**Kick-off: three-row diatonic button accordion**

Folk players and music schools ask us for a three-row button accordion between the cheap imports and the hand-built ones. We plan 2,000 a year at a factory cost of 650 euros.

**Playing**
- 31 treble buttons in rows of 10, 11 and 10, and 12 bass buttons in two rows of six: the layout players already know.
- Two reeds sound together on every treble note.
- Note buttons move no more than 5 mm to their stop. They need at most 2 N on the treble side and 2.5 N on the bass side. A 20 N finger blow does no harm.
- The bellows draw out at least 350 mm. The player can also move them silently, using the left thumb.
- Hard playing reaches 3 kPa. No idle note may leak at that pressure, and over the 350 mm the arm needs no more than 200 N.

**Size and handling**
- Closed, with all fittings: at most 370 x 210 x 350 mm. At most 5 kg without shoulder strap.
- It stands on its bass end between tunes, and takes the player's own 25 mm shoulder strap.
- It is played in damp halls, outdoors and with sweaty hands.
- A repairer can reach the reeds without cutting a glued joint.

**Bought reeds**

Tuned plates come from our reed maker, and these sizes are fixed:

| Use | Number | Length x width x thickness, mm |
|---|---|---|
| Treble | 62 | 26 to 46 x 15.4 x 2.4 |
| Bass, low | 6 | 68 x 19.5 x 3.5 |
| Bass, upper | 6 | 47 x 18.5 x 3 |
| Chord root | 6 | 39.5 x 15.4 x 2.4 |
| Chord | 12 | 32.5 x 15.4 x 2.4 |

**Our shop**

We are instrument makers, mostly woodworkers. Bench hours for hand fitting are scarce, and the tooling budget won't pay for families of nearly identical tools.

---

**How big a bellows can one arm work?**

The air load fixes the section first. At 3 kPa, 200 N allows 66,700 mm². I take 310 x 180 mm, which gives 0.31 x 0.18 x 3,000 = 167 N even if the pressure acts on the whole outside section. That leaves something for the stiffness of the bellows.

The reeds must fit that section. Laid flat with 3 mm of wood between neighbours, the 62 treble plates need about 45,000 mm². Even a case at the 200 N limit, roughly 345 x 193 mm, has only about 42,000 mm² of board in front of the levers' pivots, which take the rear 44 mm. So I stand the plates on edge, on both sides of wooden blocks that reach into the bellows. There are three treble blocks, one per button row, and two on the bass side. With the bellows shut, the treble and chord blocks still clear each other by about 4.5 mm.

The blocks are routed spruce, and each has a 3 mm wall between its two rows of chambers. Plates are waxed on, and each block is screwed to its board over a leather gasket, so it can come out again.

**Folds: many and shallow**

The reeds come within 26 mm of the outside at the front, so deep folds are out. I make the folds 20 mm deep, which leaves 140 mm clear inside. From crest to crease a pleat's leg is then 17.25 mm, and two legs span 34.5 mm at most. With 12 folds there are 11 pleats, and 350 mm of draw needs 350/11 + 3.5 = 35.3 mm from each, which is too much. With 18 folds there are 17 pleats, and each needs only 24 mm. At a pitch of 3.5 mm the shut stack is 63 mm high.

Pleats are cloth-covered card, die-cut and folded, with cloth tape on the crests and stainless caps on the corners. The corners between pleats are leather. Leather formed tight on the shut bellows would have to stretch as the pleat ends draw apart, so I form four small puckers into each gusset as spare length.

Each end of the bellows is a plywood frame with a spigot that enters its case over a foam gasket. Glue would be simplest, but a repairer must get in. Four 2.5 mm pins hold each joint: 167/4 = 42 N each, or 8.5 MPa in shear.

**Cases**

A moulded shell needs large tools for each end. We are woodworkers, so the cases are plywood: 6 mm walls and boards, and 18 mm cheeks. The cheeks need 12 mm for the rounded edge and 6 mm for the rebates that hold walls and boards. A bonded celluloid skin looks well but takes bench hours, so the cost aim decides for pearl lacquer.

**Thirty-one levers on one axle**

Buttons are 11 mm across at a pitch of 18.5 mm, in rows 13.5 mm apart. The fingerboard is maple, hollowed from behind to a 4 mm face; that makes room for the levers and saves mass.

Three axles, one for each row, would allow similar levers but need three combs and three lots of fitting. I use one 3 mm stainless axle in one slotted aluminium comb. The two rows of ten have their buttons in line, so their levers would collide. I set one row's levers 3.08 mm to one side of the buttons and the other's as far to the other side. All 31 then lie evenly, 6.17 mm apart. The levers are stamped from 1.5 mm aluminium in three lengths, and the longer two rise 9 mm to pass over the nearer pallets.

A pallet covers two ports of 12 x 6 mm, 129 mm² together, so 3 kPa lifts it with 0.39 N. The outer pallets sit 107 mm from the axle and need 41 N mm. One spring serves all three rows: 1 mm wire, two turns, wound up 21 degrees. That is about 110 N mm in theory. Play at the axle and hook takes some of it, and I estimate 75 to 85 N mm at rest. The weakest pallet is then held with 75/107 = 0.7 N.

The stroke is 4.5 mm. Felts on the fingerboard's back meet each lever level with its button, so a hard blow goes straight into the felt. The smallest pallet lift is 4.5 x 45/63 = 3.2 mm, in the inner row.

The curved aluminium grille over the front lets the air in. Its 21 slots give about 2,600 mm², as much as the ports of 20 buttons.

**The left hand**

The left palm pushes on the end cover and pulls on a leather strap, so the fingers curl round to the front wall. The bass buttons go there, in two rows at a pitch of 20 mm. Levers like the treble ones would have to turn a corner, so each button pushes a 2 mm wire rod, and the rod turns a small bell crank. Both crank rails use the treble comb's extrusion.

The thumb gets an air valve: a 12 x 16 mm hole with its own lever. Its button is the treble moulding, which saves a tool.

The palm worries me. The chord levers pass only 2.2 mm behind the cover's cloth lining. I make the flanges of the rod guide tall enough to reach the lining and prop the cover on the side toward the buttons. Even so, by estimate the palm would bend a 4 mm cover 1.6 to 1.8 mm, and from about 2.7 kPa it could touch the chord levers if the whole push fell 15 mm behind the strap's middle. Hard playing reaches 3 kPa, so the cover is 5 mm plywood: at that spot it bends 2.2 x 3/2.7 x (4/5)³ = 1.3 mm and stays clear of the levers.

Four 12 mm rubber feet keep the air button 5 mm off the floor. Two leather straps hold the bellows shut, and steel brackets with a 26 mm opening take the shoulder strap.

**Putting it together**

Each case is glued round its board. Springs and levers are laid in their combs, the axle is pushed through, the pallets are waxed on, and the action is screwed down. On the treble end the fingerboard, buttons and fingerboard back follow, then the reed blocks and the grille. On the bass end the buttons go onto their rods, then come the blocks, cover, feet and hand strap. The bellows are built in a jig: pleats, gussets, tapes, caps, frames. Last come the pins and closing straps.

**Check against the brief**

- Button layout and reed seats: met, with 31 and 12 buttons, seats for all 92 plates and two reed plates under every treble pallet.
- Button travel: met, 4.5 mm to the stop on every note.
- Button force: to be tested. I estimate 0.83 to 1.63 N on the treble and 1.5 to 2.2 N on the bass. One spring for three rows leaves the outer row light, so the springs need evening out by hand.
- 20 N blow: to be tested. The stops stand in line with the buttons.
- Bellows draw: the pleats allow 455 mm. The leather's pull, estimated at 5 N at 350 mm and 40 N at 455 mm, is to be tested on the first bellows.
- Silent movement: the air valve opens 3.5 mm; its flow is to be tested.
- Leaks at 3 kPa: to be tested; by estimate 0.7 N holds the weakest pallet against 0.39 N.
- Arm force: about 172 N at 350 mm, subject to the same leather test.
- Size: met, 332 x 189 x 314 mm.
- Mass: met, 4.1 kg calculated.
- Standing: missed. It stands on four feet with the hand strap drawn in, but let out for the hand, the strap's slack can hang below the feet. Before release the strap must draw its slack up clear of the floor: fully let out it hangs over 60 mm, and the size limit allows feet of less than 50 mm. How it can do that and still hold firm against the hand's pull has to be worked out and tested; the drawing has nothing for it yet.
- Shoulder strap: the 26 mm opening takes it; the bracket's strength is to be tested.
- Damp and sweat: to be tested. Axles, springs and rods are stainless.
- Access to the reeds: met; four pins open either end.
- Cost: not costed. Lacquer, one comb section, and shared springs, pallets and buttons serve it. Parts and bench hours must still be priced at 2,000 a year against the 650 euros.
- Tooling: missed. Stamping the treble levers in three lengths takes three nearly identical tools, which the budget won't pay for. They must be cut from sheet without such tools, by laser for instance.

Four weak spots remain. The slack of the hand strap keeps the accordion from standing properly between tunes. The levers need another way of cutting. The grille's cut edges also need brushing by hand, and the springs evening out, which uses bench time we are short of. Whether tumbling can do the edges, and springs bent to a different angle for each row can spare the evening out, has to be worked out before release.

design.py (build123d, millimetres) builds the pieces and their assembly, and ends with product, the parts list, where each made piece names the folder of its shop programs. Its other words: bodies: what moves as one, the first standing still; joins: how the copies of a body hold; joints: a tree, each at 0 in the pose drawn; stops: copies that meet at the end of a range; loops: pins that close a linkage; springs: their two ends; order: each copy with the way it comes from, and how far; show: about six seconds of the product at work; slings: cloth or cord fast to two bodies; yearly: how many are made in a year; spec: the ratings, loads, sizes and flows of such a product. Part 1 of 2:

FILE: design.py
from math import asin, atan, degrees, hypot, radians, sin, sqrt, tan

from build123d import *

LENGTH, EDGE_R = 310, 12
DEPTH = 180
PLY, CHEEK, PLAY = 6, 18, 0.2  # walls and boards, cheeks, play of wooden joints
FOOT_D, FOOT_H, FOOT_X, FOOT_Y = 17, 12, 124, 75
BASS_H, TREBLE_H, NOSE_R = 70, 76, 28
BASS_BOARD, TREBLE_BOARD = 25, 44  # from a case's rim to the pallet face of its board
COVER_T, LEDGE_W, CLOTH_T = 5, 24, 0.5
INNER_L, INNER_D, WALL_L = LENGTH - 2 * CHEEK, DEPTH - 2 * PLY, LENGTH - 2 * EDGE_R
BAY = INNER_L - 2 * LEDGE_W  # room that shuts the axles in at their ends
LEDGE_H = BASS_H - BASS_BOARD - COVER_T
BATTEN = 10  # shuts the pilots of the grille screws from inside
VENTS, VENT_PITCH, VENT_W, VENT_L, VENT_Y = 9, 16, 8, 36, 48

# Bellows
FOLDS, FOLD_PITCH, CREST_R, BINDING, CAP_LEG = 18, 3.5, 1.5, 0.5, 18
FOLD_DEPTH, CARD, HEM, CAP_T = 20, 0.5, 6, 0.4
LAP, SKIVE = 4, 0.25  # gussets lap the pleats, and caps the tapes; a lap is pared or pressed thinner by SKIVE
PLEAT_SWING, GUSSET_TIP = 5, 13  # degrees a pleat opens; from the corner to a pleat's tip
PUCKERS, PUCKER_H, PUCKER_W = 4, 2.3, 3.8  # they hold the spare leather of a shut gusset
CAP_R = CREST_R - SKIVE + CAP_T
BAND, BAND_R, SEAM = 5, 2, 1
WINDOW = (258, 140)
FOAM_T = 1.5  # squeezed by a third in the seam
PIN_D, PIN_L, PIN_HOLE, PIN_HEAD, PIN_DOME, PIN_X, PIN_UP = 2.5, 18, 2.4, 4.2, 2, 122, 5.5

BASS_RIM = FOOT_H + BASS_H
BELLOWS_Z = BASS_RIM + SEAM + BAND
BELLOWS_H = (FOLDS - 1) * FOLD_PITCH + 2 * CAP_R
TREBLE_RIM = BELLOWS_Z + BELLOWS_H + BAND + SEAM
BASS_FACE, TREBLE_FACE, TOP = BASS_RIM - BASS_BOARD, TREBLE_RIM + TREBLE_BOARD, TREBLE_RIM + TREBLE_H

# Grille
GRILLE_L, GRILLE_T, SKIRT, SKIRT_R = 283, 1.5, 16.5, 8
SLOTS, SLOT_PITCH, SLOT_W, SLOT_R, SLOT_ARC = 21, 11.2, 5.5, 1.5, (25, 71)
GRILLE_SCREW_X, GRILLE_SCREW_DROP, GRILLE_HOLE = [81 * (i - 1.5) for i in range(4)], 12, 2.4
TONGUE, MESH_L, MESH_LAP = 4, 250, 3  # the tongue tucks under the fingerboard's face

# Fingerboard, with heights from the treble board
FINGER_Y, FINGER_FACE, FINGER_R = 52, 4, 3
FINGER_T = INNER_D / 2 - FINGER_Y
FINGER_SIDE = [(INNER_L / 2 - PLAY, 0, 0), (INNER_L / 2 - PLAY, 51, 25), (124, 68, 30), (117, 113.5, 9)]  # x, height, radius
HOLLOW = [(BAY / 2, 0, 0), (BAY / 2, 46, 7), (104, 62, 7), (104, 105.5, 7)]
FINGER_SCREWS = [(s * 125, h) for s in (-1, 1) for h in (9, 24)]
BACK_SCREWS = [(s * x, h) for s in (-1, 1) for x, h in ((125, 42), (111, 96))]

# Buttons
BUTTON_D, BUTTON_OUT, BUTTON_HOLE, BASS_HOLE, STROKE = 11, 7, 12, 11.5, 4.5
PITCH, ROW_PITCH, FIRST_ROW, ROW_COUNTS = 18.5, 13.5, 71, (10, 11, 10)
BASS_PITCH, BASS_COUNT, CHORD_ROW, BASS_ROW = 20, 6, 12, 26  # rows from the bottom of the case
BUTTON_L, BASS_BUTTON_L, STEM_DEPTH, SOCKET, DRAFT = 12, 21, 8, 7, 0.5
ROW_H = [FIRST_ROW + r * ROW_PITCH for r in range(3)]

# Action, about the axle: x toward the back, y away from the board
AXLE_D, AXLE_H, AXLE_HOLE, AXLE_PORT = 3, 8, 3.2, 3.3
LEVER_T, LEVER_W, HUB_R, STEM_W, ARM_RISE = 1.5, 6, 4.2, 3.5, 9
TREBLE_AXLE, CHORD_AXLE, BASS_AXLE = 56, 18, 72
REACH, BASS_REACH = (45, 76, 107), 29  # axle to the middle of the pallet
ROW_SHIFT = (PITCH / 6, 0, -PITCH / 6)  # lever beside its button, so that all 31 are evenly spaced
CRANK = BASS_H - BASS_BOARD - AXLE_H - CHORD_ROW
AIR_X, AIR_TAIL, AIR_SWING = 90, 40, 7  # under the left thumb: the +x end is uppermost in play
COMB_L, COMB_BASE, COMB_FRONT, COMB_BACK, RIB_R, GUIDE_T, GUIDE_TOP = 216, 3, -16, 11, 3.5, 2.5, 1.5
COMB_SLOT, COMB_FLOOR, COMB_SCREW, COMB_SCREW_X = 5, -4.5, -9, (-102, 0, 102)
COIL_R, REAR_LEG, HOOK_X, HOOK_R, HOOK_HOLE = 2.5, 8, -9, 2, 1.3
TREBLE_WIRE, BASS_WIRE, TREBLE_TURNS, BASS_TURNS = 1, 0.8, 2, 3
TREBLE_PRELOAD, BASS_PRELOAD = 21, 34  # degrees that fitting winds them tighter
PALLET_W, PALLET_L, PALLET_T, FACING_T, FELT_T = 16, 24, 5, 2, 4
ROD_D, ROD_SHIFT, ROD_HOOK, ROD_R, ROD_CRANK_Y = 2, 4, 11, 2.5, 32
GUIDE_L, GUIDE_W, GUIDE_SCREW_X, GUIDE_SLOT, GUIDE_PILOT = 124, 41, 40, 2.4, 2.3
GUIDE_H = LEDGE_H - CLOTH_T  # its flanges prop the cover under the palm, clear of the levers
ROD_Y = -DEPTH / 2 - BUTTON_OUT + BASS_BUTTON_L - SOCKET
GUIDE_Y = ROD_Y + SOCKET + STROKE + FELT_T + GUIDE_W / 2
SPINE = INNER_D / 2 - FELT_T - STROKE - LEVER_W / 2 - TREBLE_AXLE

# Reeds: length, width and thickness of a reed maker's plates for diatonic accordions
TREBLE_PLATES = [(46 - 2 * i, 15.4, 2.4) for i in range(11)]
LOW_PLATE, UPPER_PLATE, ROOT_PLATE, CHORD_PLATE = (68, 19.5, 3.5), (47, 18.5, 3), (39.5, 15.4, 2.4), (32.5, 15.4, 2.4)
BLOCK_W, BASS_BLOCK_W, BLOCK_END, BLOCK_SCREW, SPLIT = 20, 24, 26, 16, 3
GASKET_T, SQUEEZE = 1, 0.2  # leather gives so much under a screw
RAIL, SEAT, CHAMBER_W, BASS_CHAMBER_W, CHAMBER_R = 4, 2, 12, 15, 2.2
PORT_L, PORT_W, PORT_DEPTH, AIR_HOLE, AIR_HOLE_R = 12, 6, 9, (12, 16), 4
PORT_Y = (SPLIT + PORT_W) / 2

# Straps and their fittings
HAND_W, HAND_T, HAND_Y, HAND_HOLES = 45, 3, (-12, 12), (18, 28, 38)  # pairs of holes, from the bottom of the case
CLOSER_W, CLOSER_T, CLOSER_UP, CLOSER_SWING, STUD_DOWN, STUD_NECK = 24, 2, 16, 90.5, 11, 4
BRACKET_W, BRACKET_T, BRACKET_H, BRACKET_GAP, BRACKET_SCREW, BRACKET_Y = 10, 2, 11, 26, 22, 42
BRACKET_UP = CLOSER_UP + (CLOSER_W + BRACKET_W) / 2  # the opened strap stops along the bracket, where its edge gives a little
CLOSER_SPAN = TREBLE_RIM + CLOSER_UP - BASS_RIM + STUD_DOWN
STRAP_SCREWS = [*[(y, FOOT_H + HAND_HOLES[0], HAND_T - SQUEEZE) for y in HAND_Y], (0, TREBLE_RIM + CLOSER_UP, CLOSER_T),
                *[(BRACKET_Y + y, TREBLE_RIM + BRACKET_UP, BRACKET_T) for y in (-BRACKET_SCREW, BRACKET_SCREW)]]
CLEAR, PILOT, FINE_PILOT = 3.2, 2, 1.6
ON_FLOOR = (Align.CENTER, Align.CENTER, Align.MIN)
ON_EDGE = (Align.CENTER, Align.MIN)


def spaced(count, pitch, middle=0):
    return [middle + (i - (count - 1) / 2) * pitch for i in range(count)]


ROW_X = [spaced(n, PITCH, shift) for n, shift in zip(ROW_COUNTS, ROW_SHIFT)]
BUTTON_AT = [(x, h) for n, h in zip(ROW_COUNTS, ROW_H) for x in spaced(n, PITCH)]
BASS_X, BASS_LEVER_X = spaced(BASS_COUNT, BASS_PITCH), spaced(BASS_COUNT, BASS_PITCH, ROD_SHIFT)
TREBLE_BLOCKS = [(n, PITCH, shift, TREBLE_AXLE - reach) for n, shift, reach in zip(ROW_COUNTS, ROW_SHIFT, REACH)]
BASS_BLOCKS = [(BASS_COUNT, BASS_PITCH, ROD_SHIFT, y - BASS_REACH) for y in (BASS_AXLE, CHORD_AXLE)]
AIR_BUTTON_Y = CHORD_AXLE + AIR_TAIL


def ports(count, pitch, x=0, y=0):
    return [(at, y + s * PORT_Y) for at in spaced(count, pitch, x) for s in (-1, 1)]


def block_screws(count, pitch, x=0, y=0):
    return [(at, y) for at in spaced(2, (count - 1) * pitch + 2 * BLOCK_SCREW, x)]


def drill(points, d, depth=None, plane=Plane.XY):
    with Locations(plane), Locations(*points):
        Hole(d / 2, depth)


def countersink(points, plane):
    with Locations(plane), Locations(*points):
        CounterSinkHole(CLEAR / 2, 3, counter_sink_angle=90)


def mirrored_outline(side):
    with BuildSketch() as sketch:
        Polygon(*[(x, y) for x, y, _ in side], *[(-x, y) for x, y, _ in side[::-1]], align=None)
        for x, y, r in side[1:]:
            fillet([v for v in sketch.vertices() if abs(abs(v.X) - x) + abs(v.Y - y) < 0.01], r)
    return sketch.sketch


def strip(points, width, radius):
    """A band of even width along a line with rounded corners."""
    with BuildSketch(mode=Mode.PRIVATE) as band:
        with BuildLine():
            FilletPolyline(*points, radius=radius)
        trace(line_width=width)
    return band.sketch


# ---- Cases: walls and cheeks lie on their outer face, with y from the rim
def wall(height, board, holes=(), hole_d=0):
    with BuildPart() as part:
        with BuildSketch():
            Rectangle(WALL_L, height, align=ON_EDGE)
        extrude(amount=PLY)
        with BuildSketch(Plane.XY.offset(PLY)), Locations((0, board - PLY - PLAY)):
            Rectangle(WALL_L, PLY + PLAY, align=ON_EDGE)
        extrude(amount=-PLY / 2, mode=Mode.SUBTRACT)
        drill([(-PIN_X, PIN_UP), (PIN_X, PIN_UP)], PIN_HOLE)  # the tight pins stop these holes
        if holes:
            drill(holes, hole_d)
    return part.part


GRILLE_PILOTS = [(x, TREBLE_H - NOSE_R - GRILLE_SCREW_DROP) for x in GRILLE_SCREW_X]
BASS_BUTTON_AT = [(x, BASS_H - row) for row in (BASS_ROW, CHORD_ROW) for x in BASS_X]
OUTSIDE = Plane.XY.rotated((0, 180, 0))


def make_treble_front():
    return wall(TREBLE_BOARD, TREBLE_BOARD, GRILLE_PILOTS, FINE_PILOT)


def make_treble_back():
    with BuildPart() as part:
        add(wall(TREBLE_H, TREBLE_BOARD))
        countersink([(x, TREBLE_BOARD + h) for x, h in FINGER_SCREWS], OUTSIDE)
    return part.part


def bass_wall(holes=()):
    with BuildPart() as part:
        add(wall(BASS_H, BASS_BOARD, holes, BASS_HOLE))
        with BuildSketch(Plane.XY.offset(PLY)), Locations((0, BASS_H - COVER_T)):  # a rebate bears the cover against the palm
            Rectangle(WALL_L, COVER_T, align=ON_EDGE)
        extrude(amount=-PLY / 2, mode=Mode.SUBTRACT)
    return part.part


def make_bass_front():
    return bass_wall(BASS_BUTTON_AT)


def make_bass_back():
    return bass_wall()


def cheek_outline(height, nose=0):
    with BuildSketch() as sketch:
        Rectangle(DEPTH, height, align=ON_EDGE)
        if nose:
            fillet(sketch.vertices().sort_by_distance((nose * DEPTH, height))[0], NOSE_R)
    return sketch.sketch


def cheek(height, board, pilots, nose=0):
    with BuildPart() as part:
        extrude(cheek_outline(height, nose), CHEEK)
        fillet([e for e in part.edges().group_by(Axis.Z)[0] if e.center().Y > 1], EDGE_R)
        with BuildSketch(Plane.XY.offset(CHEEK)):
            with Locations((0, board - PLY - PLAY)):
                Rectangle(DEPTH, PLY + PLAY, align=ON_EDGE)
            for side in (-1, 1):
                with Locations((side * (DEPTH - PLY) / 2, 0)):
                    Rectangle(PLY, board if side == nose else height, align=ON_EDGE)
        extrude(amount=EDGE_R - CHEEK, mode=Mode.SUBTRACT)
        drill([(-x, y) for x, y in pilots], PILOT, 13, OUTSIDE)
    return part.part


def cheek_pilots(nose=0):
    if nose:
        return [(0, CLOSER_UP)] + [(x, BRACKET_UP) for x in spaced(2, 2 * BRACKET_SCREW, -nose * BRACKET_Y)]
    return [(0, STUD_DOWN)] + [(y, BASS_H - HAND_HOLES[0]) for y in HAND_Y]


def make_left_cheek():
    return cheek(TREBLE_H, TREBLE_BOARD, cheek_pilots(-1), -1)


def make_right_cheek():
    return cheek(TREBLE_H, TREBLE_BOARD, cheek_pilots(1), 1)


def make_bass_cheek():
    return cheek(BASS_H, BASS_BOARD, cheek_pilots())


BOARD_SIZE = (WALL_L - PLAY, DEPTH - PLY - PLAY)
TREBLE_BOLTS = [(x, TREBLE_AXLE + COMB_SCREW) for x in COMB_SCREW_X]
BASS_BOLTS = [(x, y + COMB_SCREW) for y in (BASS_AXLE, CHORD_AXLE) for x in COMB_SCREW_X]
GUIDE_SCREWS = [(x, GUIDE_Y) for x in (-GUIDE_SCREW_X, GUIDE_SCREW_X)]
AIR_AT = (AIR_X, CHORD_AXLE - BASS_REACH)


def board(blocks, bolts, pallet_face):
    with BuildPart() as part:
        with BuildSketch():
            Rectangle(*BOARD_SIZE)
            with Locations(*[p for block in blocks for p in ports(*block)]):
                SlotOverall(PORT_L, PORT_W, mode=Mode.SUBTRACT)
        extrude(amount=PLY)
        drill(bolts, CLEAR)
        countersink([pallet_face.to_local_coords(Vector(*p, pallet_face.origin.Z)) for block in blocks for p in block_screws(*block)], pallet_face)
    return part.part


def make_treble_board():
    return board(TREBLE_BLOCKS, TREBLE_BOLTS, Plane.XY.offset(PLY))


def make_bass_board():
    with BuildPart() as part:
        add(board(BASS_BLOCKS, BASS_BOLTS + GUIDE_SCREWS, OUTSIDE))
        with BuildSketch(), Locations(AIR_AT):
            RectangleRounded(*AIR_HOLE, AIR_HOLE_R)
        extrude(amount=PLY, mode=Mode.SUBTRACT)
    return part.part


LEDGE_PILOTS = [(FOOT_X - (BAY + LEDGE_W) / 2, s * FOOT_Y) for s in (-1, 1)]
FEET = [(sx * FOOT_X, sy * FOOT_Y) for sx in (-1, 1) for sy in (-1, 1)]
COVER_SIZE = (INNER_L - 2 * PLAY, DEPTH - PLY - 2 * PLAY)
AIR_SLOT = (AIR_X, AIR_BUTTON_Y + 2.5, 18, 13)  # x, y, length, width: the air button swings along it


def make_ledge():
    with BuildPart() as part:
        Box(LEDGE_W, INNER_D - PLAY, LEDGE_H, align=ON_FLOOR)
        drill([(-x, y) for x, y in LEDGE_PILOTS], PILOT, 18, OUTSIDE)
    return part.part


def make_bass_cover():
    with BuildPart() as part:
        with BuildSketch():
            Rectangle(*COVER_SIZE)
            with GridLocations(VENT_PITCH, 2 * VENT_Y, VENTS, 2):
                SlotOverall(VENT_L, VENT_W, rotation=90, mode=Mode.SUBTRACT)
            with Locations(AIR_SLOT[:2]):
                SlotOverall(*AIR_SLOT[2:], rotation=90, mode=Mode.SUBTRACT)
        extrude(amount=COVER_T)
        drill(FEET, CLEAR)
    return part.part


def pad(length, width, thickness):
    with BuildPart() as part:
        Box(length, width, thickness, align=ON_FLOOR)
    return part.part


def make_batten():
    return pad(INNER_L - PLAY, BATTEN, BATTEN)


def make_cover_cloth():
    return pad((VENTS + 0.5) * VENT_PITCH, 2 * VENT_Y + VENT_L + VENT_PITCH, CLOTH_T)


def make_foot():
    with BuildPart() as part:
        with BuildSketch(Plane.XZ) as half:
            Polygon((4, 0), (FOOT_D / 2 - 0.4, 0), (FOOT_D / 2, FOOT_H), (CLEAR / 2, FOOT_H), (CLEAR / 2, FOOT_H - 5), (3.8, FOOT_H - 5), align=None)
            fillet(half.vertices().sort_by_distance((FOOT_D, 0))[0], 2.5)
        revolve()
    return part.part


# ---- Fingerboard: lies on its back, with its face at z = FINGER_T and y from the treble board
BUTTON_HOLES = [(x, h + 0.2) for x, h in BUTTON_AT]  # the buttons rise a little as they swing
WINDOW_H, WINDOW_CORNER = TOP + GRILLE_T - TREBLE_FACE + 0.1, 3
BACK_FROM = TOP - TREBLE_FACE


def make_fingerboard():
    with BuildPart() as part:
        extrude(mirrored_outline(FINGER_SIDE), FINGER_T)
        fillet([e for e in part.edges().group_by(Axis.Z)[-1] if e.center().Y > 1], FINGER_R)
        extrude(mirrored_outline(HOLLOW), FINGER_T - FINGER_FACE, mode=Mode.SUBTRACT)
        extrude(mirrored_outline([(BAY / 2, 0, 0), (BAY / 2, WINDOW_H, WINDOW_CORNER)]), FINGER_T, mode=Mode.SUBTRACT)
        drill(BUTTON_HOLES, BUTTON_HOLE)
        drill(FINGER_SCREWS + BACK_SCREWS, PILOT, 16, OUTSIDE)
    return part.part


def make_fingerboard_back():
    with BuildPart() as part:
        extrude(mirrored_outline([(FINGER_SIDE[0][0], BACK_FROM, 0)] + FINGER_SIDE[1:]), PLY)
        countersink(BACK_SCREWS, Plane.XY.offset(PLY))
    return part.part


def make_stop_felt():
    return pad(ROW_COUNTS[1] * PITCH - PITCH / 2, 8, FELT_T)


# ---- Grille, about the axis of its curve
GRILLE_TOP = FINGER_Y + DEPTH / 2 - NOSE_R  # flat run from the curve to the fingerboard
TONGUE_L = BAY - 2 * 4


def nose(radius, thickness, down, back, length):
    """A sheet that runs up the front, round the nose and back over the top."""
    r = radius + thickness / 2
    with BuildPart(mode=Mode.PRIVATE) as part:
        with BuildSketch(Plane.YZ):
            add(strip([(-r, -down), (-r, r), (back, r)], thickness, r))
        extrude(amount=length / 2, both=True)
    return part.part


def make_grille():
    with BuildPart(mode=Mode.PRIVATE) as slot:
        with BuildSketch(Plane.XY.rotated((-SLOT_ARC[0], 0, 0))), Locations((0, -NOSE_R - GRILLE_T / 2)):
            Rectangle(SLOT_W, GRILLE_T + 1)
        revolve(axis=-Axis.X, revolution_arc=SLOT_ARC[1] - SLOT_ARC[0])
        fillet(slot.edges().group_by(SortBy.LENGTH)[0], SLOT_R)
    with BuildPart() as part:
        add(nose(NOSE_R, GRILLE_T, SKIRT, GRILLE_TOP - PLAY, GRILLE_L))
        fillet(part.edges().filter_by(Axis.Y).group_by(Axis.Z)[0], SKIRT_R)
        with Locations((0, GRILLE_TOP - PLAY + TONGUE / 2, NOSE_R)):
            Box(TONGUE_L, TONGUE, GRILLE_T, align=ON_FLOOR)
        with GridLocations(SLOT_PITCH, 0, SLOTS, 1):
            add(slot.part, mode=Mode.SUBTRACT)
        drill([(x, -GRILLE_SCREW_DROP) for x in GRILLE_SCREW_X], GRILLE_HOLE, GRILLE_T, Plane.XZ.offset(NOSE_R + GRILLE_T))
    return part.part


def make_grille_mesh():
    return nose(NOSE_R - CLOTH_T, CLOTH_T, MESH_LAP, MESH_LAP, MESH_L)


# ---- Action: levers, springs and combs lie about the axle, which runs along z
def lever(reach, raised, tail, stem=None):
    """The pallet arm runs from its foot to the hub; the tail carries a stem for a button, or an eye for a rod."""
    arm = [(4 - reach, 0), (10 - reach, ARM_RISE), (-29, ARM_RISE), (-20, 0)] if raised else []
    with BuildPart() as part:
        with BuildSketch() as blank:
            add(strip([(-reach - 6, 0), *arm, *tail], LEVER_W, LEVER_W / 2 + 1))
            Circle(HUB_R)
            with Locations(tail[-1]):
                Circle(LEVER_W / 2 if stem else HUB_R)
                if stem:
                    Rectangle(stem[0], STEM_W, rotation=stem[1], align=(Align.MIN, Align.CENTER))
                else:
                    SlotOverall(ROD_D + 1, ROD_D + 0.2, rotation=90, mode=Mode.SUBTRACT)
        extrude(amount=LEVER_T / 2, both=True)
        drill([(0, 0)], AXLE_HOLE)
        drill([(HOOK_X, 0)], HOOK_HOLE)
    return part.part


def treble_lever(row):
    stem = TREBLE_AXLE + SPINE - (FINGER_Y - BUTTON_OUT + BUTTON_L - STEM_DEPTH)
    return lever(REACH[row], row > 0, [(0, 0), (SPINE, 22), (SPINE, ROW_H[row] - AXLE_H)], (stem, 180))


def make_inner_lever():
    return treble_lever(0)


def make_middle_lever():
    return treble_lever(1)


def make_outer_lever():
    return treble_lever(2)


def make_bass_lever():
    return lever(BASS_REACH, False, [(0, 0), (-STROKE / 2, CRANK)])


AIR_RISE = GUIDE_TOP + LEVER_W / 2 + (AIR_TAIL + 1) * tan(radians(AIR_SWING))  # the tail stops on the rear comb
AIR_BUTTON_Z = FOOT_H - BUTTON_OUT


def make_air_lever():
    stem = BASS_FACE - AXLE_H - AIR_RISE - (AIR_BUTTON_Z + BUTTON_L - STEM_DEPTH)
    return lever(BASS_REACH, False, [(10, 0), (20, AIR_RISE), (AIR_TAIL, AIR_RISE)], (stem, 90))


HOOK_END = -LEVER_T / 2 - 0.5
COIL_FROM, COIL_TO = LEVER_T / 2, COMB_SLOT - LEVER_T / 2 - 0.1  # wound open to fill the slot, so that the lever can't wander

def spring_path(wire):
    """Under its preload the coil rides up against the axle, and the hook lies low in its hole.
    Frames of the two legs about the coil, length of the front leg, and the heights at which the legs leave the coil."""
    rise, outer = COIL_R - (wire + AXLE_D) / 2, COIL_R + wire / 2
    drop = rise + (HOOK_HOLE - wire) / 2
    rear_slope = asin((AXLE_H - COMB_BASE + rise) / hypot(REAR_LEG, outer)) - atan(outer / REAR_LEG)
    front_slope = asin(COIL_R / hypot(HOOK_X, drop)) + atan(drop / HOOK_X)
    rear, front = (Pos(0, rise) * Rot(0, 0, -degrees(slope)) for slope in (rear_slope, front_slope))
    return rear, front, sqrt(HOOK_X ** 2 + drop ** 2 - COIL_R ** 2), COIL_FROM + wire / 2, COIL_TO - wire / 2 - 0.02


def spring(wire):
    """The rear leg bears on the comb, and the front leg hooks into the lever."""
    rear, front, leg, low, high = spring_path(wire)
    with BuildPart() as part:
        with BuildSketch(Plane(rear).offset(COIL_FROM)):
            Circle(COIL_R + wire / 2 + 0.02)
            Circle(COIL_R - wire / 2 - 0.02, mode=Mode.SUBTRACT)
        extrude(amount=COIL_TO - COIL_FROM)
        with BuildSketch(Plane(rear * Plane.YZ.location)), Locations((-COIL_R, low + 0.01)):
            Circle(wire / 2)
        extrude(amount=REAR_LEG)
        with BuildLine(Plane(front * Plane.XZ.location).offset(COIL_R)):
            FilletPolyline((0, high), (-leg, high), (-leg, HOOK_END), radius=HOOK_R)
        with BuildSketch(Plane(front * Plane.YZ.location)), Locations((-COIL_R, high)):
            Circle(wire / 2)
        sweep()
    return part.part


def make_treble_spring():
    return spring(TREBLE_WIRE)


def make_bass_spring():
    return spring(BASS_WIRE)


def comb_section():
    with BuildSketch() as section:
        with Locations((COMB_FRONT, -AXLE_H)):
            Rectangle(COMB_BACK - COMB_FRONT, COMB_BASE, align=Align.MIN)
            Rectangle(GUIDE_T, AXLE_H + GUIDE_TOP, align=Align.MIN)
        Rectangle(2 * RIB_R, AXLE_H, align=(Align.CENTER, Align.MAX))
        Circle(RIB_R)
        Circle(AXLE_PORT / 2, mode=Mode.SUBTRACT)
    return section.sketch


def comb(stations):
    with BuildPart() as part:
        extrude(comb_section(), COMB_L / 2, both=True)
        with Locations(*[(0, COMB_BASE - AXLE_H, z - LEVER_T / 2 - 0.1) for z in stations]):
            Box(2 * RIB_R + 2, 2 * AXLE_H, COMB_SLOT, align=(Align.CENTER, Align.MIN, Align.MIN), mode=Mode.SUBTRACT)
        with Locations(*[(COMB_FRONT, COMB_FLOOR, z) for z in stations]):
            Box(3 * GUIDE_T, AXLE_H, LEVER_T + 0.2, align=(Align.CENTER, Align.MIN, Align.CENTER), mode=Mode.SUBTRACT)
        drill([(COMB_SCREW, z) for z in COMB_SCREW_X], 3, None, Plane.XZ)  # M3
    return part.part


TREBLE_STATIONS = sorted(x for row in ROW_X for x in row)
BASS_STATIONS = [-x for x in BASS_LEVER_X]
CHORD_STATIONS = BASS_STATIONS + [-AIR_X]


def make_treble_comb():
    return comb(TREBLE_STATIONS)


def make_bass_comb():
    return comb(BASS_STATIONS)


def make_chord_comb():
    return comb(CHORD_STATIONS)


AXLE_L = BAY - 0.5


def make_axle():
    with BuildPart() as part:
        Cylinder(AXLE_D / 2, AXLE_L)
    return part.part


PALLET_GROOVE = (LEVER_T + 0.1, FACING_T + PALLET_T - AXLE_H + LEVER_W / 2)


def make_pallet():
    with BuildPart() as part:
        Box(PALLET_L, PALLET_W, PALLET_T, align=ON_FLOOR)
        with Locations((0, 0, PALLET_T - PALLET_GROOVE[1])):
            Box(PALLET_L, *PALLET_GROOVE, align=ON_FLOOR, mode=Mode.SUBTRACT)
    return part.part


def make_pallet_facing():
    return pad(PALLET_L, PALLET_W, FACING_T)


def button_body(length):
    """The hidden end lies on z = 0, the crown is slightly domed."""
    with BuildPart(mode=Mode.PRIVATE) as part:
        with BuildSketch(Plane.XZ) as half:
            with BuildLine():
                rim = (BUTTON_D / 2 - length * tan(radians(DRAFT)), length - 0.8)
                Polyline((0, length), (0, 0), (BUTTON_D / 2, 0), rim)
                TangentArc((0, length), rim, tangent=(1, 0))
            make_face()
            fillet(half.vertices().sort_by_distance(rim)[0], 1)
        revolve()
    return part.part


def make_treble_button():
    """Three slots core it out; the stem takes the one in line with its lever."""
    with BuildPart() as part:
        add(button_body(BUTTON_L))
        with BuildSketch(), Locations(*[(x, 0) for x in ROW_SHIFT]):
            Rectangle(LEVER_T + 0.3, STEM_W + 0.3)
        extrude(amount=STEM_DEPTH, taper=DRAFT, mode=Mode.SUBTRACT)
    return part.part


def make_bass_button():
    """Cored out round a cross of ribs, which holds the rod."""
    with BuildPart() as cores:
        with BuildSketch():
            Circle(BUTTON_D / 2 - 1.4)
            Rectangle(BUTTON_D, 1.8, mode=Mode.SUBTRACT)
            Rectangle(1.8, BUTTON_D, mode=Mode.SUBTRACT)
        extrude(amount=BASS_BUTTON_L - 2, taper=DRAFT)
        fillet([e for e in cores.edges() if e.center().Z > 1], 0.5)
    with BuildPart() as part:
        add(button_body(BASS_BUTTON_L))
        add(cores.part, mode=Mode.SUBTRACT)
        drill([(0, 0)], ROD_D + 0.15, SOCKET, OUTSIDE)
    return part.part


def rod_path(axle, row):
    """From the button back to the lever; the upper row is cranked down to the same eye."""
    eye, drop = axle - STROKE / 2 - ROD_Y, CHORD_ROW - row
    crank = [(0, ROD_CRANK_Y - ROD_Y, 0), (0, ROD_CRANK_Y - ROD_Y - drop, drop)] if drop else []
    return [(0, 0, 0), *crank, (0, eye, drop), (ROD_HOOK, eye, drop)]


def rod(path):
    with BuildPart() as part:
        with BuildLine():
            FilletPolyline(*path, radius=ROD_R)
        with BuildSketch(Plane.XZ):
            Circle(ROD_D / 2)
        sweep()
    return part.part


def make_bass_rod():
    return rod(rod_path(BASS_AXLE, BASS_ROW))


def make_chord_rod():
    return rod(rod_path(CHORD_AXLE, CHORD_ROW))


GUIDE_REST = BASS_FACE - FOOT_H - BASS_ROW  # the upper rods' distance from the board
SHEET_T = 1.5


def make_rod_guide():
    half, mid = (GUIDE_W - SHEET_T) / 2, -SHEET_T / 2
    with BuildPart() as part:
        with BuildSketch(Plane.YZ):
            add(strip([(-half, -GUIDE_H), (-half, mid), (half, mid), (half, -GUIDE_H)], SHEET_T, 1.5 * SHEET_T))
        extrude(amount=GUIDE_L / 2, both=True)
        with BuildSketch(Plane.XZ), Locations(*[(x, -GUIDE_H) for x in BASS_X]):
            SlotCenterToCenter(2 * (GUIDE_H - GUIDE_REST), GUIDE_SLOT, rotation=90)
        extrude(amount=GUIDE_W, both=True, mode=Mode.SUBTRACT)
        drill([(x, 0) for x, _ in GUIDE_SCREWS], GUIDE_PILOT)
    return part.part


def make_bass_felt():
    with BuildPart() as part:
        with BuildSketch():
            Rectangle(GUIDE_L, GUIDE_H - 8, align=ON_EDGE)
            with Locations(*[(x, 0) for x in BASS_X]):
                SlotCenterToCenter(2 * (GUIDE_H - GUIDE_REST), 4, rotation=90, mode=Mode.SUBTRACT)
        extrude(amount=FELT_T)
    return part.part


# ---- Reed blocks stand on z = 0; each side is a list of the plates over one chamber after another
def block_plan(kind):
    """Width, chamber width, pitch and the two sides of a block."""
    if kind == "bass":
        return BASS_BLOCK_W, BASS_CHAMBER_W, BASS_PITCH, [[[LOW_PLATE]] * BASS_COUNT, [[UPPER_PLATE]] * BASS_COUNT]
    if kind == "chord":
        return BLOCK_W, CHAMBER_W, BASS_PITCH, [[[ROOT_PLATE]] * BASS_COUNT, [[CHORD_PLATE] * 2] * BASS_COUNT]
    return BLOCK_W, CHAMBER_W, PITCH, [[[plate] for plate in TREBLE_PLATES[:kind]]] * 2


def stack(plates):
    return sum(plate[0] for plate in plates)


def block_outline(kind):
    _, _, pitch, sides = block_plan(kind)
    half = (len(sides[0]) - 1) * pitch / 2 + BLOCK_END
    first, last = (max(stack(side[i]) for side in sides) + 2 * RAIL for i in (0, -1))
    rise = (first - last) * BLOCK_END / (2 * (half - BLOCK_END))
    return [(-half, 0), (half, 0), (half, last - rise), (-half, first + rise)]


def reed_block(kind):
    width, chamber, pitch, sides = block_plan(kind)
    count = len(sides[0])
    with BuildPart() as part:
        with BuildSketch(Plane.XZ):
            Polygon(*block_outline(kind), align=None)
        extrude(amount=width / 2, both=True)
        for way, side in zip((1, -1), sides):
            with BuildSketch(Plane.XZ.offset(way * SPLIT / 2)):
                for x, plates in zip(spaced(count, pitch), side):
                    with Locations((x, RAIL + SEAT)):
                        RectangleRounded(chamber, stack(plates) - 2 * SEAT, CHAMBER_R, align=ON_EDGE)
            extrude(amount=way * width, mode=Mode.SUBTRACT)
        with BuildSketch(), Locations(*ports(count, pitch)):
            SlotOverall(PORT_L, PORT_W)
        extrude(amount=PORT_DEPTH, mode=Mode.SUBTRACT)
        drill(block_screws(count, pitch), PILOT, 16, OUTSIDE)
    return part.part


def make_short_block():
    return reed_block(ROW_COUNTS[0])


def make_long_block():
    return reed_block(ROW_COUNTS[1])


def make_bass_block():
    return reed_block("bass")


def make_chord_block():
    return reed_block("chord")


def block_gasket(count, pitch):
    with BuildPart() as part:
        with BuildSketch():
            Rectangle((count - 1) * pitch + 2 * BLOCK_END, BLOCK_W + 2)
            with Locations(*ports(count, pitch)):
                SlotOverall(PORT_L, PORT_W, mode=Mode.SUBTRACT)
        extrude(amount=GASKET_T)
        drill(block_screws(count, pitch), CLEAR)
    return part.part


def make_short_gasket():
    return block_gasket(ROW_COUNTS[0], PITCH)


def make_long_gasket():
    return block_gasket(ROW_COUNTS[1], PITCH)


def make_bass_gasket():
    return block_gasket(BASS_COUNT, BASS_PITCH)


def make_reed(length, width, thickness):
    """Bought tuned: a plate with two slots, each with a riveted tongue on one face and a flap valve on the other."""
    slot, across = length - 11, width / 5
    with BuildPart() as part:
        Box(width, length, thickness, align=(Align.CENTER, Align.MIN, Align.MIN))
        for face in (Plane((across, 0, thickness)), Plane((-across, 0, 0), x_dir=(-1, 0, 0), z_dir=(0, 0, -1))):
            with Locations(face), Locations((0, 7, 0)):
                Box(across, slot, thickness, align=(Align.CENTER, Align.MIN, Align.MAX), mode=Mode.SUBTRACT)
                with Locations((0, -2, 0)):
                    Box(across, 3, 0.5, align=ON_FLOOR)
                    Box(1.8, 1.8, 1.2, align=ON_FLOOR)  # rivet head
                with Locations((0, -3.5, 0.5)):
                    Box(across, slot + 3.5, 0.3, align=(Align.CENTER, Align.MIN, Align.MIN))
                with Locations((-2 * across, -3.5, 0)):
                    Box(across + 1, 3, 0.5, align=(Align.CENTER, Align.MIN, Align.MIN))
                with Locations((-2 * across, -3.5, 0.5)):
                    Box(across + 1, slot + 4, 0.3, align=(Align.CENTER, Align.MIN, Align.MIN))
    return part.part


# ---- Bellows: pleats and tapes lie about z = 0, with the outside of the bellows on x = 0
def fold_section(inner, thickness, leg):
    """A U whose bend lies about the origin and whose legs point to -x."""
    r = inner + thickness / 2
    with BuildSketch(mode=Mode.PRIVATE) as section:
        with BuildLine():
            Line((-leg, -r), (0, -r))
            ThreePointArc((0, -r), (r, 0), (0, r))
            Line((0, r), (-leg, r))
        trace(line_width=thickness)
    return section.sketch


def round_corner(section, radius, legs):
    """A section that turns a quarter about the origin and runs on straight; x is the diagonal."""
    with BuildPart() as part:
        with BuildSketch(Plane.XZ.rotated((0, 0, -45))), Locations((radius, 0)):
            add(section)
        revolve(axis=Axis.Z, revolution_arc=90)
        for end in part.faces().filter_by(GeomType.PLANE).filter_by(Plane.XY, reverse=True):
            extrude(end, legs)
    return part.part


VALLEY_R = FOLD_PITCH / 2 - CREST_R + BINDING
CREASE = FOLD_DEPTH - VALLEY_R - CARD  # depth of the axis that pleats and gussets are folded about
GUSSET_ROOT = GUSSET_TIP + FOLD_DEPTH - CREST_R
MITRE = [(CREST_R, GUSSET_TIP), (FOLD_DEPTH, GUSSET_ROOT)]  # depth, distance from the corner


def pleat_outline(side):
    return [(-depth, side / 2 - at) for depth, at in MITRE] + [(-depth, at - side / 2) for depth, at in MITRE[::-1]]


def pleat(side):
    """A card folded double, with mitred ends."""
    with BuildPart() as part:
        with BuildSketch(Plane.XZ), Locations((-CREASE, 0)):
            add(fold_section(VALLEY_R, CARD, FOLD_DEPTH), rotation=180)
        extrude(amount=side / 2, both=True)
        with BuildSketch():
            Polygon(*pleat_outline(side), align=None)
        extrude(amount=FOLD_PITCH, both=True, mode=Mode.INTERSECT)
    return part.part


def make_long_pleat():
    return pleat(LENGTH)


def make_short_pleat():
    return pleat(DEPTH)


GUSSET_GAP = sqrt(2) * (GUSSET_TIP - CREST_R)  # between the ends of two shut pleats; their valleys draw apart as they open
GUSSET_W, GUSSET_R = GUSSET_GAP + 2 * LAP, VALLEY_R - SKIVE
GUSSET_CREASE = sqrt(2) * (EDGE_R - CREASE) - GUSSET_GAP / 2  # from the centre of the corner


def gusset_outline(width):
    with BuildSketch() as sketch:
        with Locations((-sqrt(2) * 2 * FOLD_DEPTH, 0)):
            side = 2 * (2 * FOLD_DEPTH + EDGE_R - CREST_R)
            RectangleRounded(side, side, EDGE_R - CREST_R, rotation=45)
        Rectangle(4 * FOLD_DEPTH, width, mode=Mode.INTERSECT)
    return sketch.sketch


def gusset_blade(r):
    """Flat under the cap and in the pleats' valleys; between the pleats its round edge runs in waves."""
    wave = [(y, PUCKER_H * sin(radians(15 * i))) for i, y in enumerate(spaced(12 * PUCKERS + 1, PUCKER_W / 12))]
    with BuildPart(mode=Mode.PRIVATE) as part:
        for run in ([(-GUSSET_GAP, 0), wave[0]], wave, [wave[-1], (GUSSET_GAP, 0)]):
            for y, z in run:
                x = GUSSET_CREASE - max(abs(y) - GUSSET_GAP / 2, 0)
                with BuildSketch(Plane.XZ.offset(y)):
                    with BuildLine():
                        Polyline((x, z - r), (0, -r), (0, r), (x, z + r))
                        ThreePointArc((x, z + r), (x - r, z), (x, z - r))
                    make_face()
            loft()
        Box(2 * EDGE_R, 2 * GUSSET_GAP, 2 * r, align=(Align.MIN, Align.CENTER, Align.CENTER))
    return part.part


def make_gusset():
    """It lies in the valleys of two pleats. Its puckers nest in those of the next, and draw out as the bellows opens."""
    with BuildPart() as part:
        add(gusset_blade(GUSSET_R + CARD))
        add(gusset_blade(GUSSET_R), mode=Mode.SUBTRACT)
        extrude(gusset_outline(GUSSET_W), FOLD_PITCH, both=True, mode=Mode.INTERSECT)
    return part.part


def tape(side):
    with BuildPart() as part:
        with BuildSketch(Plane.XZ), Locations((-CREST_R, 0)):
            add(fold_section(CREST_R - BINDING, BINDING, HEM - CREST_R))
        extrude(amount=side / 2 - CAP_LEG + LAP, both=True)
    return part.part


def make_long_tape():
    return tape(LENGTH)


def make_short_tape():
    return tape(DEPTH)


def make_corner_cap():
    """Its origin is the centre of the corner; it closes over two gussets and the ends of two tapes."""
    return round_corner(fold_section(CAP_R - CAP_T, CAP_T, HEM - CREST_R), EDGE_R - CREST_R, CAP_LEG - EDGE_R)


SPIGOT_SIZE, SPIGOT_R, WINDOW_R = (INNER_L - 4 * PLAY, INNER_D - 4 * PLAY), 3, 14
SPIGOT = CHEEK - BAND


def make_bellows_frame():
    """The band lies on z = 0, with the spigot above it."""
    with BuildPart() as part:
        with BuildSketch():
            RectangleRounded(LENGTH, DEPTH, EDGE_R)
        extrude(amount=BAND)
        fillet(part.edges().filter_by(Axis.Z, reverse=True), BAND_R)
        with BuildSketch(Plane.XY.offset(BAND)):
            RectangleRounded(*SPIGOT_SIZE, SPIGOT_R)
        extrude(amount=SPIGOT)
        with BuildSketch():
            RectangleRounded(*WINDOW, WINDOW_R)
        extrude(amount=CHEEK, mode=Mode.SUBTRACT)
        for side in (1, -1):
            face = Plane((0, -side * DEPTH / 2, BAND + SEAM + PIN_UP), x_dir=(1, 0, 0), z_dir=(0, -side, 0))
            drill([(-PIN_X, 0), (PIN_X, 0)], PIN_HOLE, PIN_L + 1, face)
    return part.part


def make_frame_gasket():
    with BuildPart() as part:
        with BuildSketch():
            RectangleRounded(LENGTH - 2 * BAND_R, DEPTH - 2 * BAND_R, EDGE_R - BAND_R)
            RectangleRounded(*SPIGOT_SIZE, SPIGOT_R, mode=Mode.SUBTRACT)
        extrude(amount=FOAM_T)
    return part.part


def make_bellows_pin():
    with BuildPart() as part:
        with BuildSketch(Plane.XZ):
            with BuildLine():
                Polyline((0, PIN_DOME), (0, -PIN_L), (PIN_D / 2 - 0.3, -PIN_L), (PIN_D / 2, 1 - PIN_L), (PIN_D / 2, 0), (PIN_HEAD / 2, 0))
                TangentArc((0, PIN_DOME), (PIN_HEAD / 2, 0), tangent=(1, 0))
            make_face()
        revolve()
    return part.part


# ---- Straps and bought fasteners
HAND_TOP = HAND_HOLES[-1] + 7


def make_hand_strap():
    x, z = (LENGTH + HAND_T) / 2, -HAND_T / 2
    with BuildPart() as part:
        with BuildSketch(Plane.XZ):
            add(strip([(-x, HAND_TOP), (-x, z), (x, z), (x, HAND_TOP)], HAND_T, EDGE_R + HAND_T / 2))
        extrude(amount=HAND_W / 2, both=True)
        drill([(y, h) for y in HAND_Y for h in HAND_HOLES], CLEAR, None, Plane.YZ)
    return part.part


def make_closing_strap():
    """It swivels on its screw, and its notch snaps over the neck of the stud."""
    with BuildPart() as part:
        with BuildSketch():
            with Locations((0, -CLOSER_SPAN / 2)):
                SlotCenterToCenter(CLOSER_SPAN, CLOSER_W, rotation=90)
            with Locations((0, -CLOSER_SPAN)):
                Circle(STUD_NECK / 2 + 0.1, mode=Mode.SUBTRACT)
                Rectangle(CLOSER_W, STUD_NECK - 0.4, align=(Align.MAX, Align.CENTER), mode=Mode.SUBTRACT)
        extrude(amount=CLOSER_T)
        drill([(0, 0)], CLEAR)
    return part.part


BRACKET_PATH = [(BRACKET_SCREW + 5, BRACKET_T / 2), ((BRACKET_GAP + BRACKET_T) / 2, BRACKET_T / 2), ((BRACKET_GAP + BRACKET_T) / 2, BRACKET_H - BRACKET_T / 2)]


def make_strap_bracket():
    with BuildPart() as part:
        with BuildSketch(Plane.XZ):
            add(strip(BRACKET_PATH + [(-x, z) for x, z in BRACKET_PATH[::-1]], BRACKET_T, 1.5 * BRACKET_T))
        extrude(amount=BRACKET_W / 2, both=True)
        drill([(-BRACKET_SCREW, 0), (BRACKET_SCREW, 0)], CLEAR)
    return part.part


def screw(d, length, head, tip=0.8):
    """A bought screw; head lists its outline from the shank to the top."""
    with BuildPart() as part:
        with BuildSketch(Plane.XZ):
            Polygon((0, -length), (0.2 if tip else d / 2, -length), *[(d / 2, tip * d - length)] * bool(tip), *head, (0, head[-1][1]), align=None)
        revolve()
    return part.part


def pan_screw(d, length, tip=0.8):
    return screw(d, length, [(d / 2, 0), (0.95 * d, 0), (0.95 * d, 0.45 * d), (0.62 * d, 0.83 * d)], tip)


def make_wood_screw(length):
    return screw(3, length, [(1.5, -1.5), (3, 0)], 1.2)


def make_strap_stud():
    return screw(3, 10, [(1.5, 0), (STUD_NECK / 2, 0), (STUD_NECK / 2, CLOSER_T + 0.2), (3.5, CLOSER_T + 1.2), (3.5, CLOSER_T + 2.6), (1.5, CLOSER_T + 4)])


# ---- Places
def seat(origin, x_dir, z_dir):
    return Plane(origin, x_dir=x_dir, z_dir=z_dir).location


X, Y, Z = Vector(1, 0, 0), Vector(0, 1, 0), Vector(0, 0, 1)
TREBLE_RAIL = seat((0, TREBLE_AXLE, TREBLE_FACE + AXLE_H), Y, X)
BASS_RAIL, CHORD_RAIL = (seat((0, y, BASS_FACE - AXLE_H), Y, -X) for y in (BASS_AXLE, CHORD_AXLE))
TREBLE_KEYS = [(TREBLE_RAIL * Pos(0, 0, x), reach) for row, reach in zip(ROW_X, REACH) for x in row]
BASS_KEYS = [(rail * Pos(0, 0, z), BASS_REACH) for rail, stations in ((BASS_RAIL, BASS_STATIONS), (CHORD_RAIL, CHORD_STATIONS)) for z in stations]
FACINGS = [key * seat((-reach, -AXLE_H, 0), X, Y) for key, reach in TREBLE_KEYS + BASS_KEYS]
# The lowest treble notes lie at +x, toward the player's chin
GASKETS = [seat((x, y, TREBLE_FACE - PLY), -X, -Z) for _, _, x, y in TREBLE_BLOCKS] + [Pos(x, y, BASS_FACE + PLY) for _, _, x, y in BASS_BLOCKS]
BLOCKS = [(place * Pos(0, 0, GASKET_T - SQUEEZE), kind) for place, kind in zip(GASKETS, (*ROW_COUNTS, "bass", "chord"))]

REEDS = [(plate, b, way, place * seat((x, -way * block_plan(kind)[0] / 2, RAIL + stack(plates[:k])), way * X, -way * Y))
         for b, (place, kind) in enumerate(BLOCKS) for way, side in zip((1, -1), block_plan(kind)[3])
         for x, plates in zip(spaced(len(side), block_plan(kind)[2]), side) for k, plate in enumerate(plates)]
FINGERBOARD = seat((0, INNER_D / 2, TREBLE_FACE), X, -Y)
NOSE = Pos(0, NOSE_R - DEPTH / 2, TOP - NOSE_R)
FRAMES = [seat((0, 0, BELLOWS_Z), X, -Z), Pos(0, 0, TREBLE_RIM - SEAM - BAND)]
CRESTS = [Pos(0, 0, BELLOWS_Z + CAP_R + k * FOLD_PITCH) for k in range(FOLDS)]
VALLEYS = [crest * Pos(0, 0, FOLD_PITCH / 2) for crest in CRESTS[:-1]]
CORNERS = [Pos(sx * (LENGTH / 2 - EDGE_R), sy * (DEPTH / 2 - EDGE_R)) * Rot(0, 0, 45 + 90 * q) for q, (sx, sy) in enumerate(((1, 1), (-1, 1), (-1, -1), (1, -1)))]
LONG_EDGES = [Rot(0, 0, a) * Pos(DEPTH / 2, 0) for a in (90, 270)]
SHORT_EDGES = [Rot(0, 0, a) * Pos(LENGTH / 2, 0) for a in (180, 0)]
SIDES = (-1, 1)
CLOSERS = [seat((x, 0, TREBLE_RIM + CLOSER_UP), Y, X) for x in (-LENGTH / 2 - CLOSER_T, LENGTH / 2)]


def on_side(side, y, z, out=0):
    return seat((side * (LENGTH / 2 + out), y, z), side * Y, side * X)


def reeds(plate):
    reed = make_reed(*plate)
    return [place * reed for size, _, _, place in REEDS if size == plate]


def copies(piece, places):
    return [place * piece for place in places]


if __name__ == "__main__":
    assembly = Compound(children=[
        Pos(0, 0, BASS_FACE) * make_bass_board(),  # Bass board-1
        seat((0, -DEPTH / 2, BASS_RIM), X, Y) * make_bass_front(),  # Bass front-1
        seat((0, DEPTH / 2, BASS_RIM), -X, -Y) * make_bass_back(),  # Bass back-1
        *copies(make_bass_cheek(), [seat((s * LENGTH / 2, 0, BASS_RIM), s * Y, -s * X) for s in SIDES]),  # Bass cheek
        *copies(make_ledge(), [Pos(0, 0, FOOT_H + COVER_T) * Rot(0, 0, a) * Pos((BAY + LEDGE_W) / 2, 0) for a in (180, 0)]),  # Ledge
        Pos(0, 0, FOOT_H) * make_bass_cover(),  # Bass cover-1
        Pos(0, 0, FOOT_H + COVER_T) * make_cover_cloth(),  # Cover cloth-1
        *copies(make_foot(), [Pos(*p) for p in FEET]),  # Foot
        Pos(0, 0, TREBLE_FACE - PLY) * make_treble_board(),  # Treble board-1
        seat((0, -DEPTH / 2, TREBLE_RIM), -X, Y) * make_treble_front(),  # Treble front-1
        seat((0, DEPTH / 2, TREBLE_RIM), X, -Y) * make_treble_back(),  # Treble back-1
        seat((-LENGTH / 2, 0, TREBLE_RIM), Y, X) * make_left_cheek(),  # Left cheek-1
        seat((LENGTH / 2, 0, TREBLE_RIM), -Y, -X) * make_right_cheek(),  # Right cheek-1
        Pos(0, (BATTEN - INNER_D) / 2, TREBLE_FACE - PLY - BATTEN) * make_batten(),  # Batten-1
        FINGERBOARD * make_fingerboard(),  # Fingerboard-1
        FINGERBOARD * Rot(0, 180, 0) * make_fingerboard_back(),  # Fingerboard back-1
        *copies(make_stop_felt(), [FINGERBOARD * Pos(0, h) for h in ROW_H]),  # Stop felt
        NOSE * make_grille(),  # Grille-1
        NOSE * make_grille_mesh(),  # Grille mesh-1
        TREBLE_RAIL * make_treble_comb(),  # Treble comb-1
        BASS_RAIL * make_bass_comb(),  # Bass comb-1
        CHORD_RAIL * make_chord_comb(),  # Chord comb-1
        *copies(make_axle(), [TREBLE_RAIL, BASS_RAIL, CHORD_RAIL]),  # Axle
        *copies(make_inner_lever(), [key for key, reach in TREBLE_KEYS if reach == REACH[0]]),  # Inner lever
        *copies(make_middle_lever(), [key for key, reach in TREBLE_KEYS if reach == REACH[1]]),  # Middle lever
        *copies(make_outer_lever(), [key for key, reach in TREBLE_KEYS if reach == REACH[2]]),  # Outer lever
        *copies(make_bass_lever(), [key for key, _ in BASS_KEYS[:-1]]),  # Bass lever
        BASS_KEYS[-1][0] * make_air_lever(),  # Air lever-1
        *copies(make_treble_spring(), [key for key, _ in TREBLE_KEYS]),  # Treble spring
        *copies(make_bass_spring(), [key for key, _ in BASS_KEYS]),  # Bass spring
        *copies(make_pallet_facing(), FACINGS),  # Pallet facing
        *copies(make_pallet(), [place * Pos(0, 0, FACING_T) for place in FACINGS]),  # Pallet
        *copies(make_treble_button(), [seat((x, FINGER_Y - BUTTON_OUT + BUTTON_L, TREBLE_FACE + h), X, -Y) for x, h in BUTTON_AT]),  # Treble button
        seat((AIR_X, AIR_BUTTON_Y, AIR_BUTTON_Z + BUTTON_L), X, -Z) * make_treble_button(),  # Air button-1
        *copies(make_bass_button(), [seat((x, ROD_Y + SOCKET, BASS_RIM - h), X, -Y) * Rot(0, 0, 45) for x, h in BASS_BUTTON_AT]),  # Bass button
        *copies(make_bass_rod(), [Pos(x, ROD_Y, FOOT_H + BASS_ROW) for x in BASS_X]),  # Bass rod
        *copies(make_chord_rod(), [Pos(x, ROD_Y, FOOT_H + CHORD_ROW) for x in BASS_X]),  # Chord rod
        Pos(0, GUIDE_Y, BASS_FACE) * make_rod_guide(),  # Rod guide-1
        seat((0, GUIDE_Y - GUIDE_W / 2, BASS_FACE - GUIDE_H), X, -Y) * make_bass_felt(),  # Bass felt-1
        *copies(make_short_block(), [BLOCKS[0][0], BLOCKS[2][0]]),  # Short block
        BLOCKS[1][0] * make_long_block(),  # Long block-1
        BLOCKS[3][0] * make_bass_block(),  # Bass block-1
        BLOCKS[4][0] * make_chord_block(),  # Chord block-1
        *copies(make_short_gasket(), [GASKETS[0], GASKETS[2]]),  # Short gasket
        GASKETS[1] * make_long_gasket(),  # Long gasket-1
        *copies(make_bass_gasket(), GASKETS[3:]),  # Bass gasket
        *reeds(TREBLE_PLATES[0]),  # Reed plate 46
        *reeds(TREBLE_PLATES[1]),  # Reed plate 44
        *reeds(TREBLE_PLATES[2]),  # Reed plate 42
        *reeds(TREBLE_PLATES[3]),  # Reed plate 40
        *reeds(TREBLE_PLATES[4]),  # Reed plate 38
        *reeds(TREBLE_PLATES[5]),  # Reed plate 36
        *reeds(TREBLE_PLATES[6]),  # Reed plate 34
        *reeds(TREBLE_PLATES[7]),  # Reed plate 32
        *reeds(TREBLE_PLATES[8]),  # Reed plate 30
        *reeds(TREBLE_PLATES[9]),  # Reed plate 28
        *reeds(TREBLE_PLATES[10]),  # Reed plate 26
        *reeds(LOW_PLATE),  # Reed plate 68
        *reeds(UPPER_PLATE),  # Reed plate 47
        *reeds(ROOT_PLATE),  # Reed plate 39.5
        *reeds(CHORD_PLATE),  # Reed plate 32.5
        *copies(make_bellows_frame(), FRAMES),  # Bellows frame
        *copies(make_frame_gasket(), [place * Pos(0, 0, BAND) for place in FRAMES]),  # Frame gasket
        *copies(make_long_pleat(), [level * edge for level in VALLEYS for edge in LONG_EDGES]),  # Long pleat
        *copies(make_short_pleat(), [level * edge for level in VALLEYS for edge in SHORT_EDGES]),  # Short pleat
        *copies(make_gusset(), [level * corner for level in VALLEYS for corner in CORNERS]),  # Gusset
        *copies(make_long_tape(), [level * edge for level in CRESTS for edge in LONG_EDGES]),  # Long tape
        *copies(make_short_tape(), [level * edge for level in CRESTS for edge in SHORT_EDGES]),  # Short tape
        *copies(make_corner_cap(), [level * corner for level in CRESTS for corner in CORNERS]),  # Corner cap
        *copies(make_bellows_pin(), [seat((x, s * DEPTH / 2, z), X, s * Y) for s in SIDES for z in (BASS_RIM - PIN_UP, TREBLE_RIM + PIN_UP) for x in (-PIN_X, PIN_X)]),  # Bellows pin
        Pos(0, 0, FOOT_H) * make_hand_strap(),  # Hand strap-1
        *copies(make_closing_strap(), CLOSERS),  # Closing strap
        *copies(make_strap_stud(), [on_side(s, 0, BASS_RIM - STUD_DOWN) for s in SIDES]),  # Strap stud
        *copies(make_strap_bracket(), [on_side(s, BRACKET_Y, TREBLE_RIM + BRACKET_UP) for s in SIDES]),  # Strap bracket
        *copies(pan_screw(2.9, 13), [on_side(s, y, z, out) for s in SIDES for y, z, out in STRAP_SCREWS]),  # Strap screw
        *copies(pan_screw(2.9, 13), [Pos(*p, BASS_FACE + PLY) for p in GUIDE_SCREWS]),  # Guide screw
        *copies(pan_screw(2.9, 25), [seat((*p, FOOT_H - 5), X, -Z) for p in FEET]),  # Foot screw
        *copies(pan_screw(2.2, 6.5), [seat((x, -DEPTH / 2 - GRILLE_T, TREBLE_RIM + h), X, -Y) for x, h in GRILLE_PILOTS]),  # Grille screw
        *copies(pan_screw(3, 10, 0), [seat((*p, TREBLE_FACE - PLY), X, -Z) for p in TREBLE_BOLTS] + [Pos(*p, BASS_FACE + PLY) for p in BASS_BOLTS]),  # Comb screw
        *copies(make_wood_screw(20), [Pos(*p, TREBLE_FACE) for b in TREBLE_BLOCKS for p in block_screws(*b)] + [seat((*p, BASS_FACE), X, -Z) for b in BASS_BLOCKS for p in block_screws(*b)]),  # Block screw
        *copies(make_wood_screw(20), [seat((x, DEPTH / 2, TREBLE_FACE + h), X, Y) for x, h in FINGER_SCREWS + BACK_SCREWS]),  # Fingerboard screw
    ])


# ---- The product
def named(piece, first, last=None):
    """Copies 1 to first, or first to last."""
    return [f"{piece}-{i}" for i in (range(first, last + 1) if last else range(1, first + 1))]
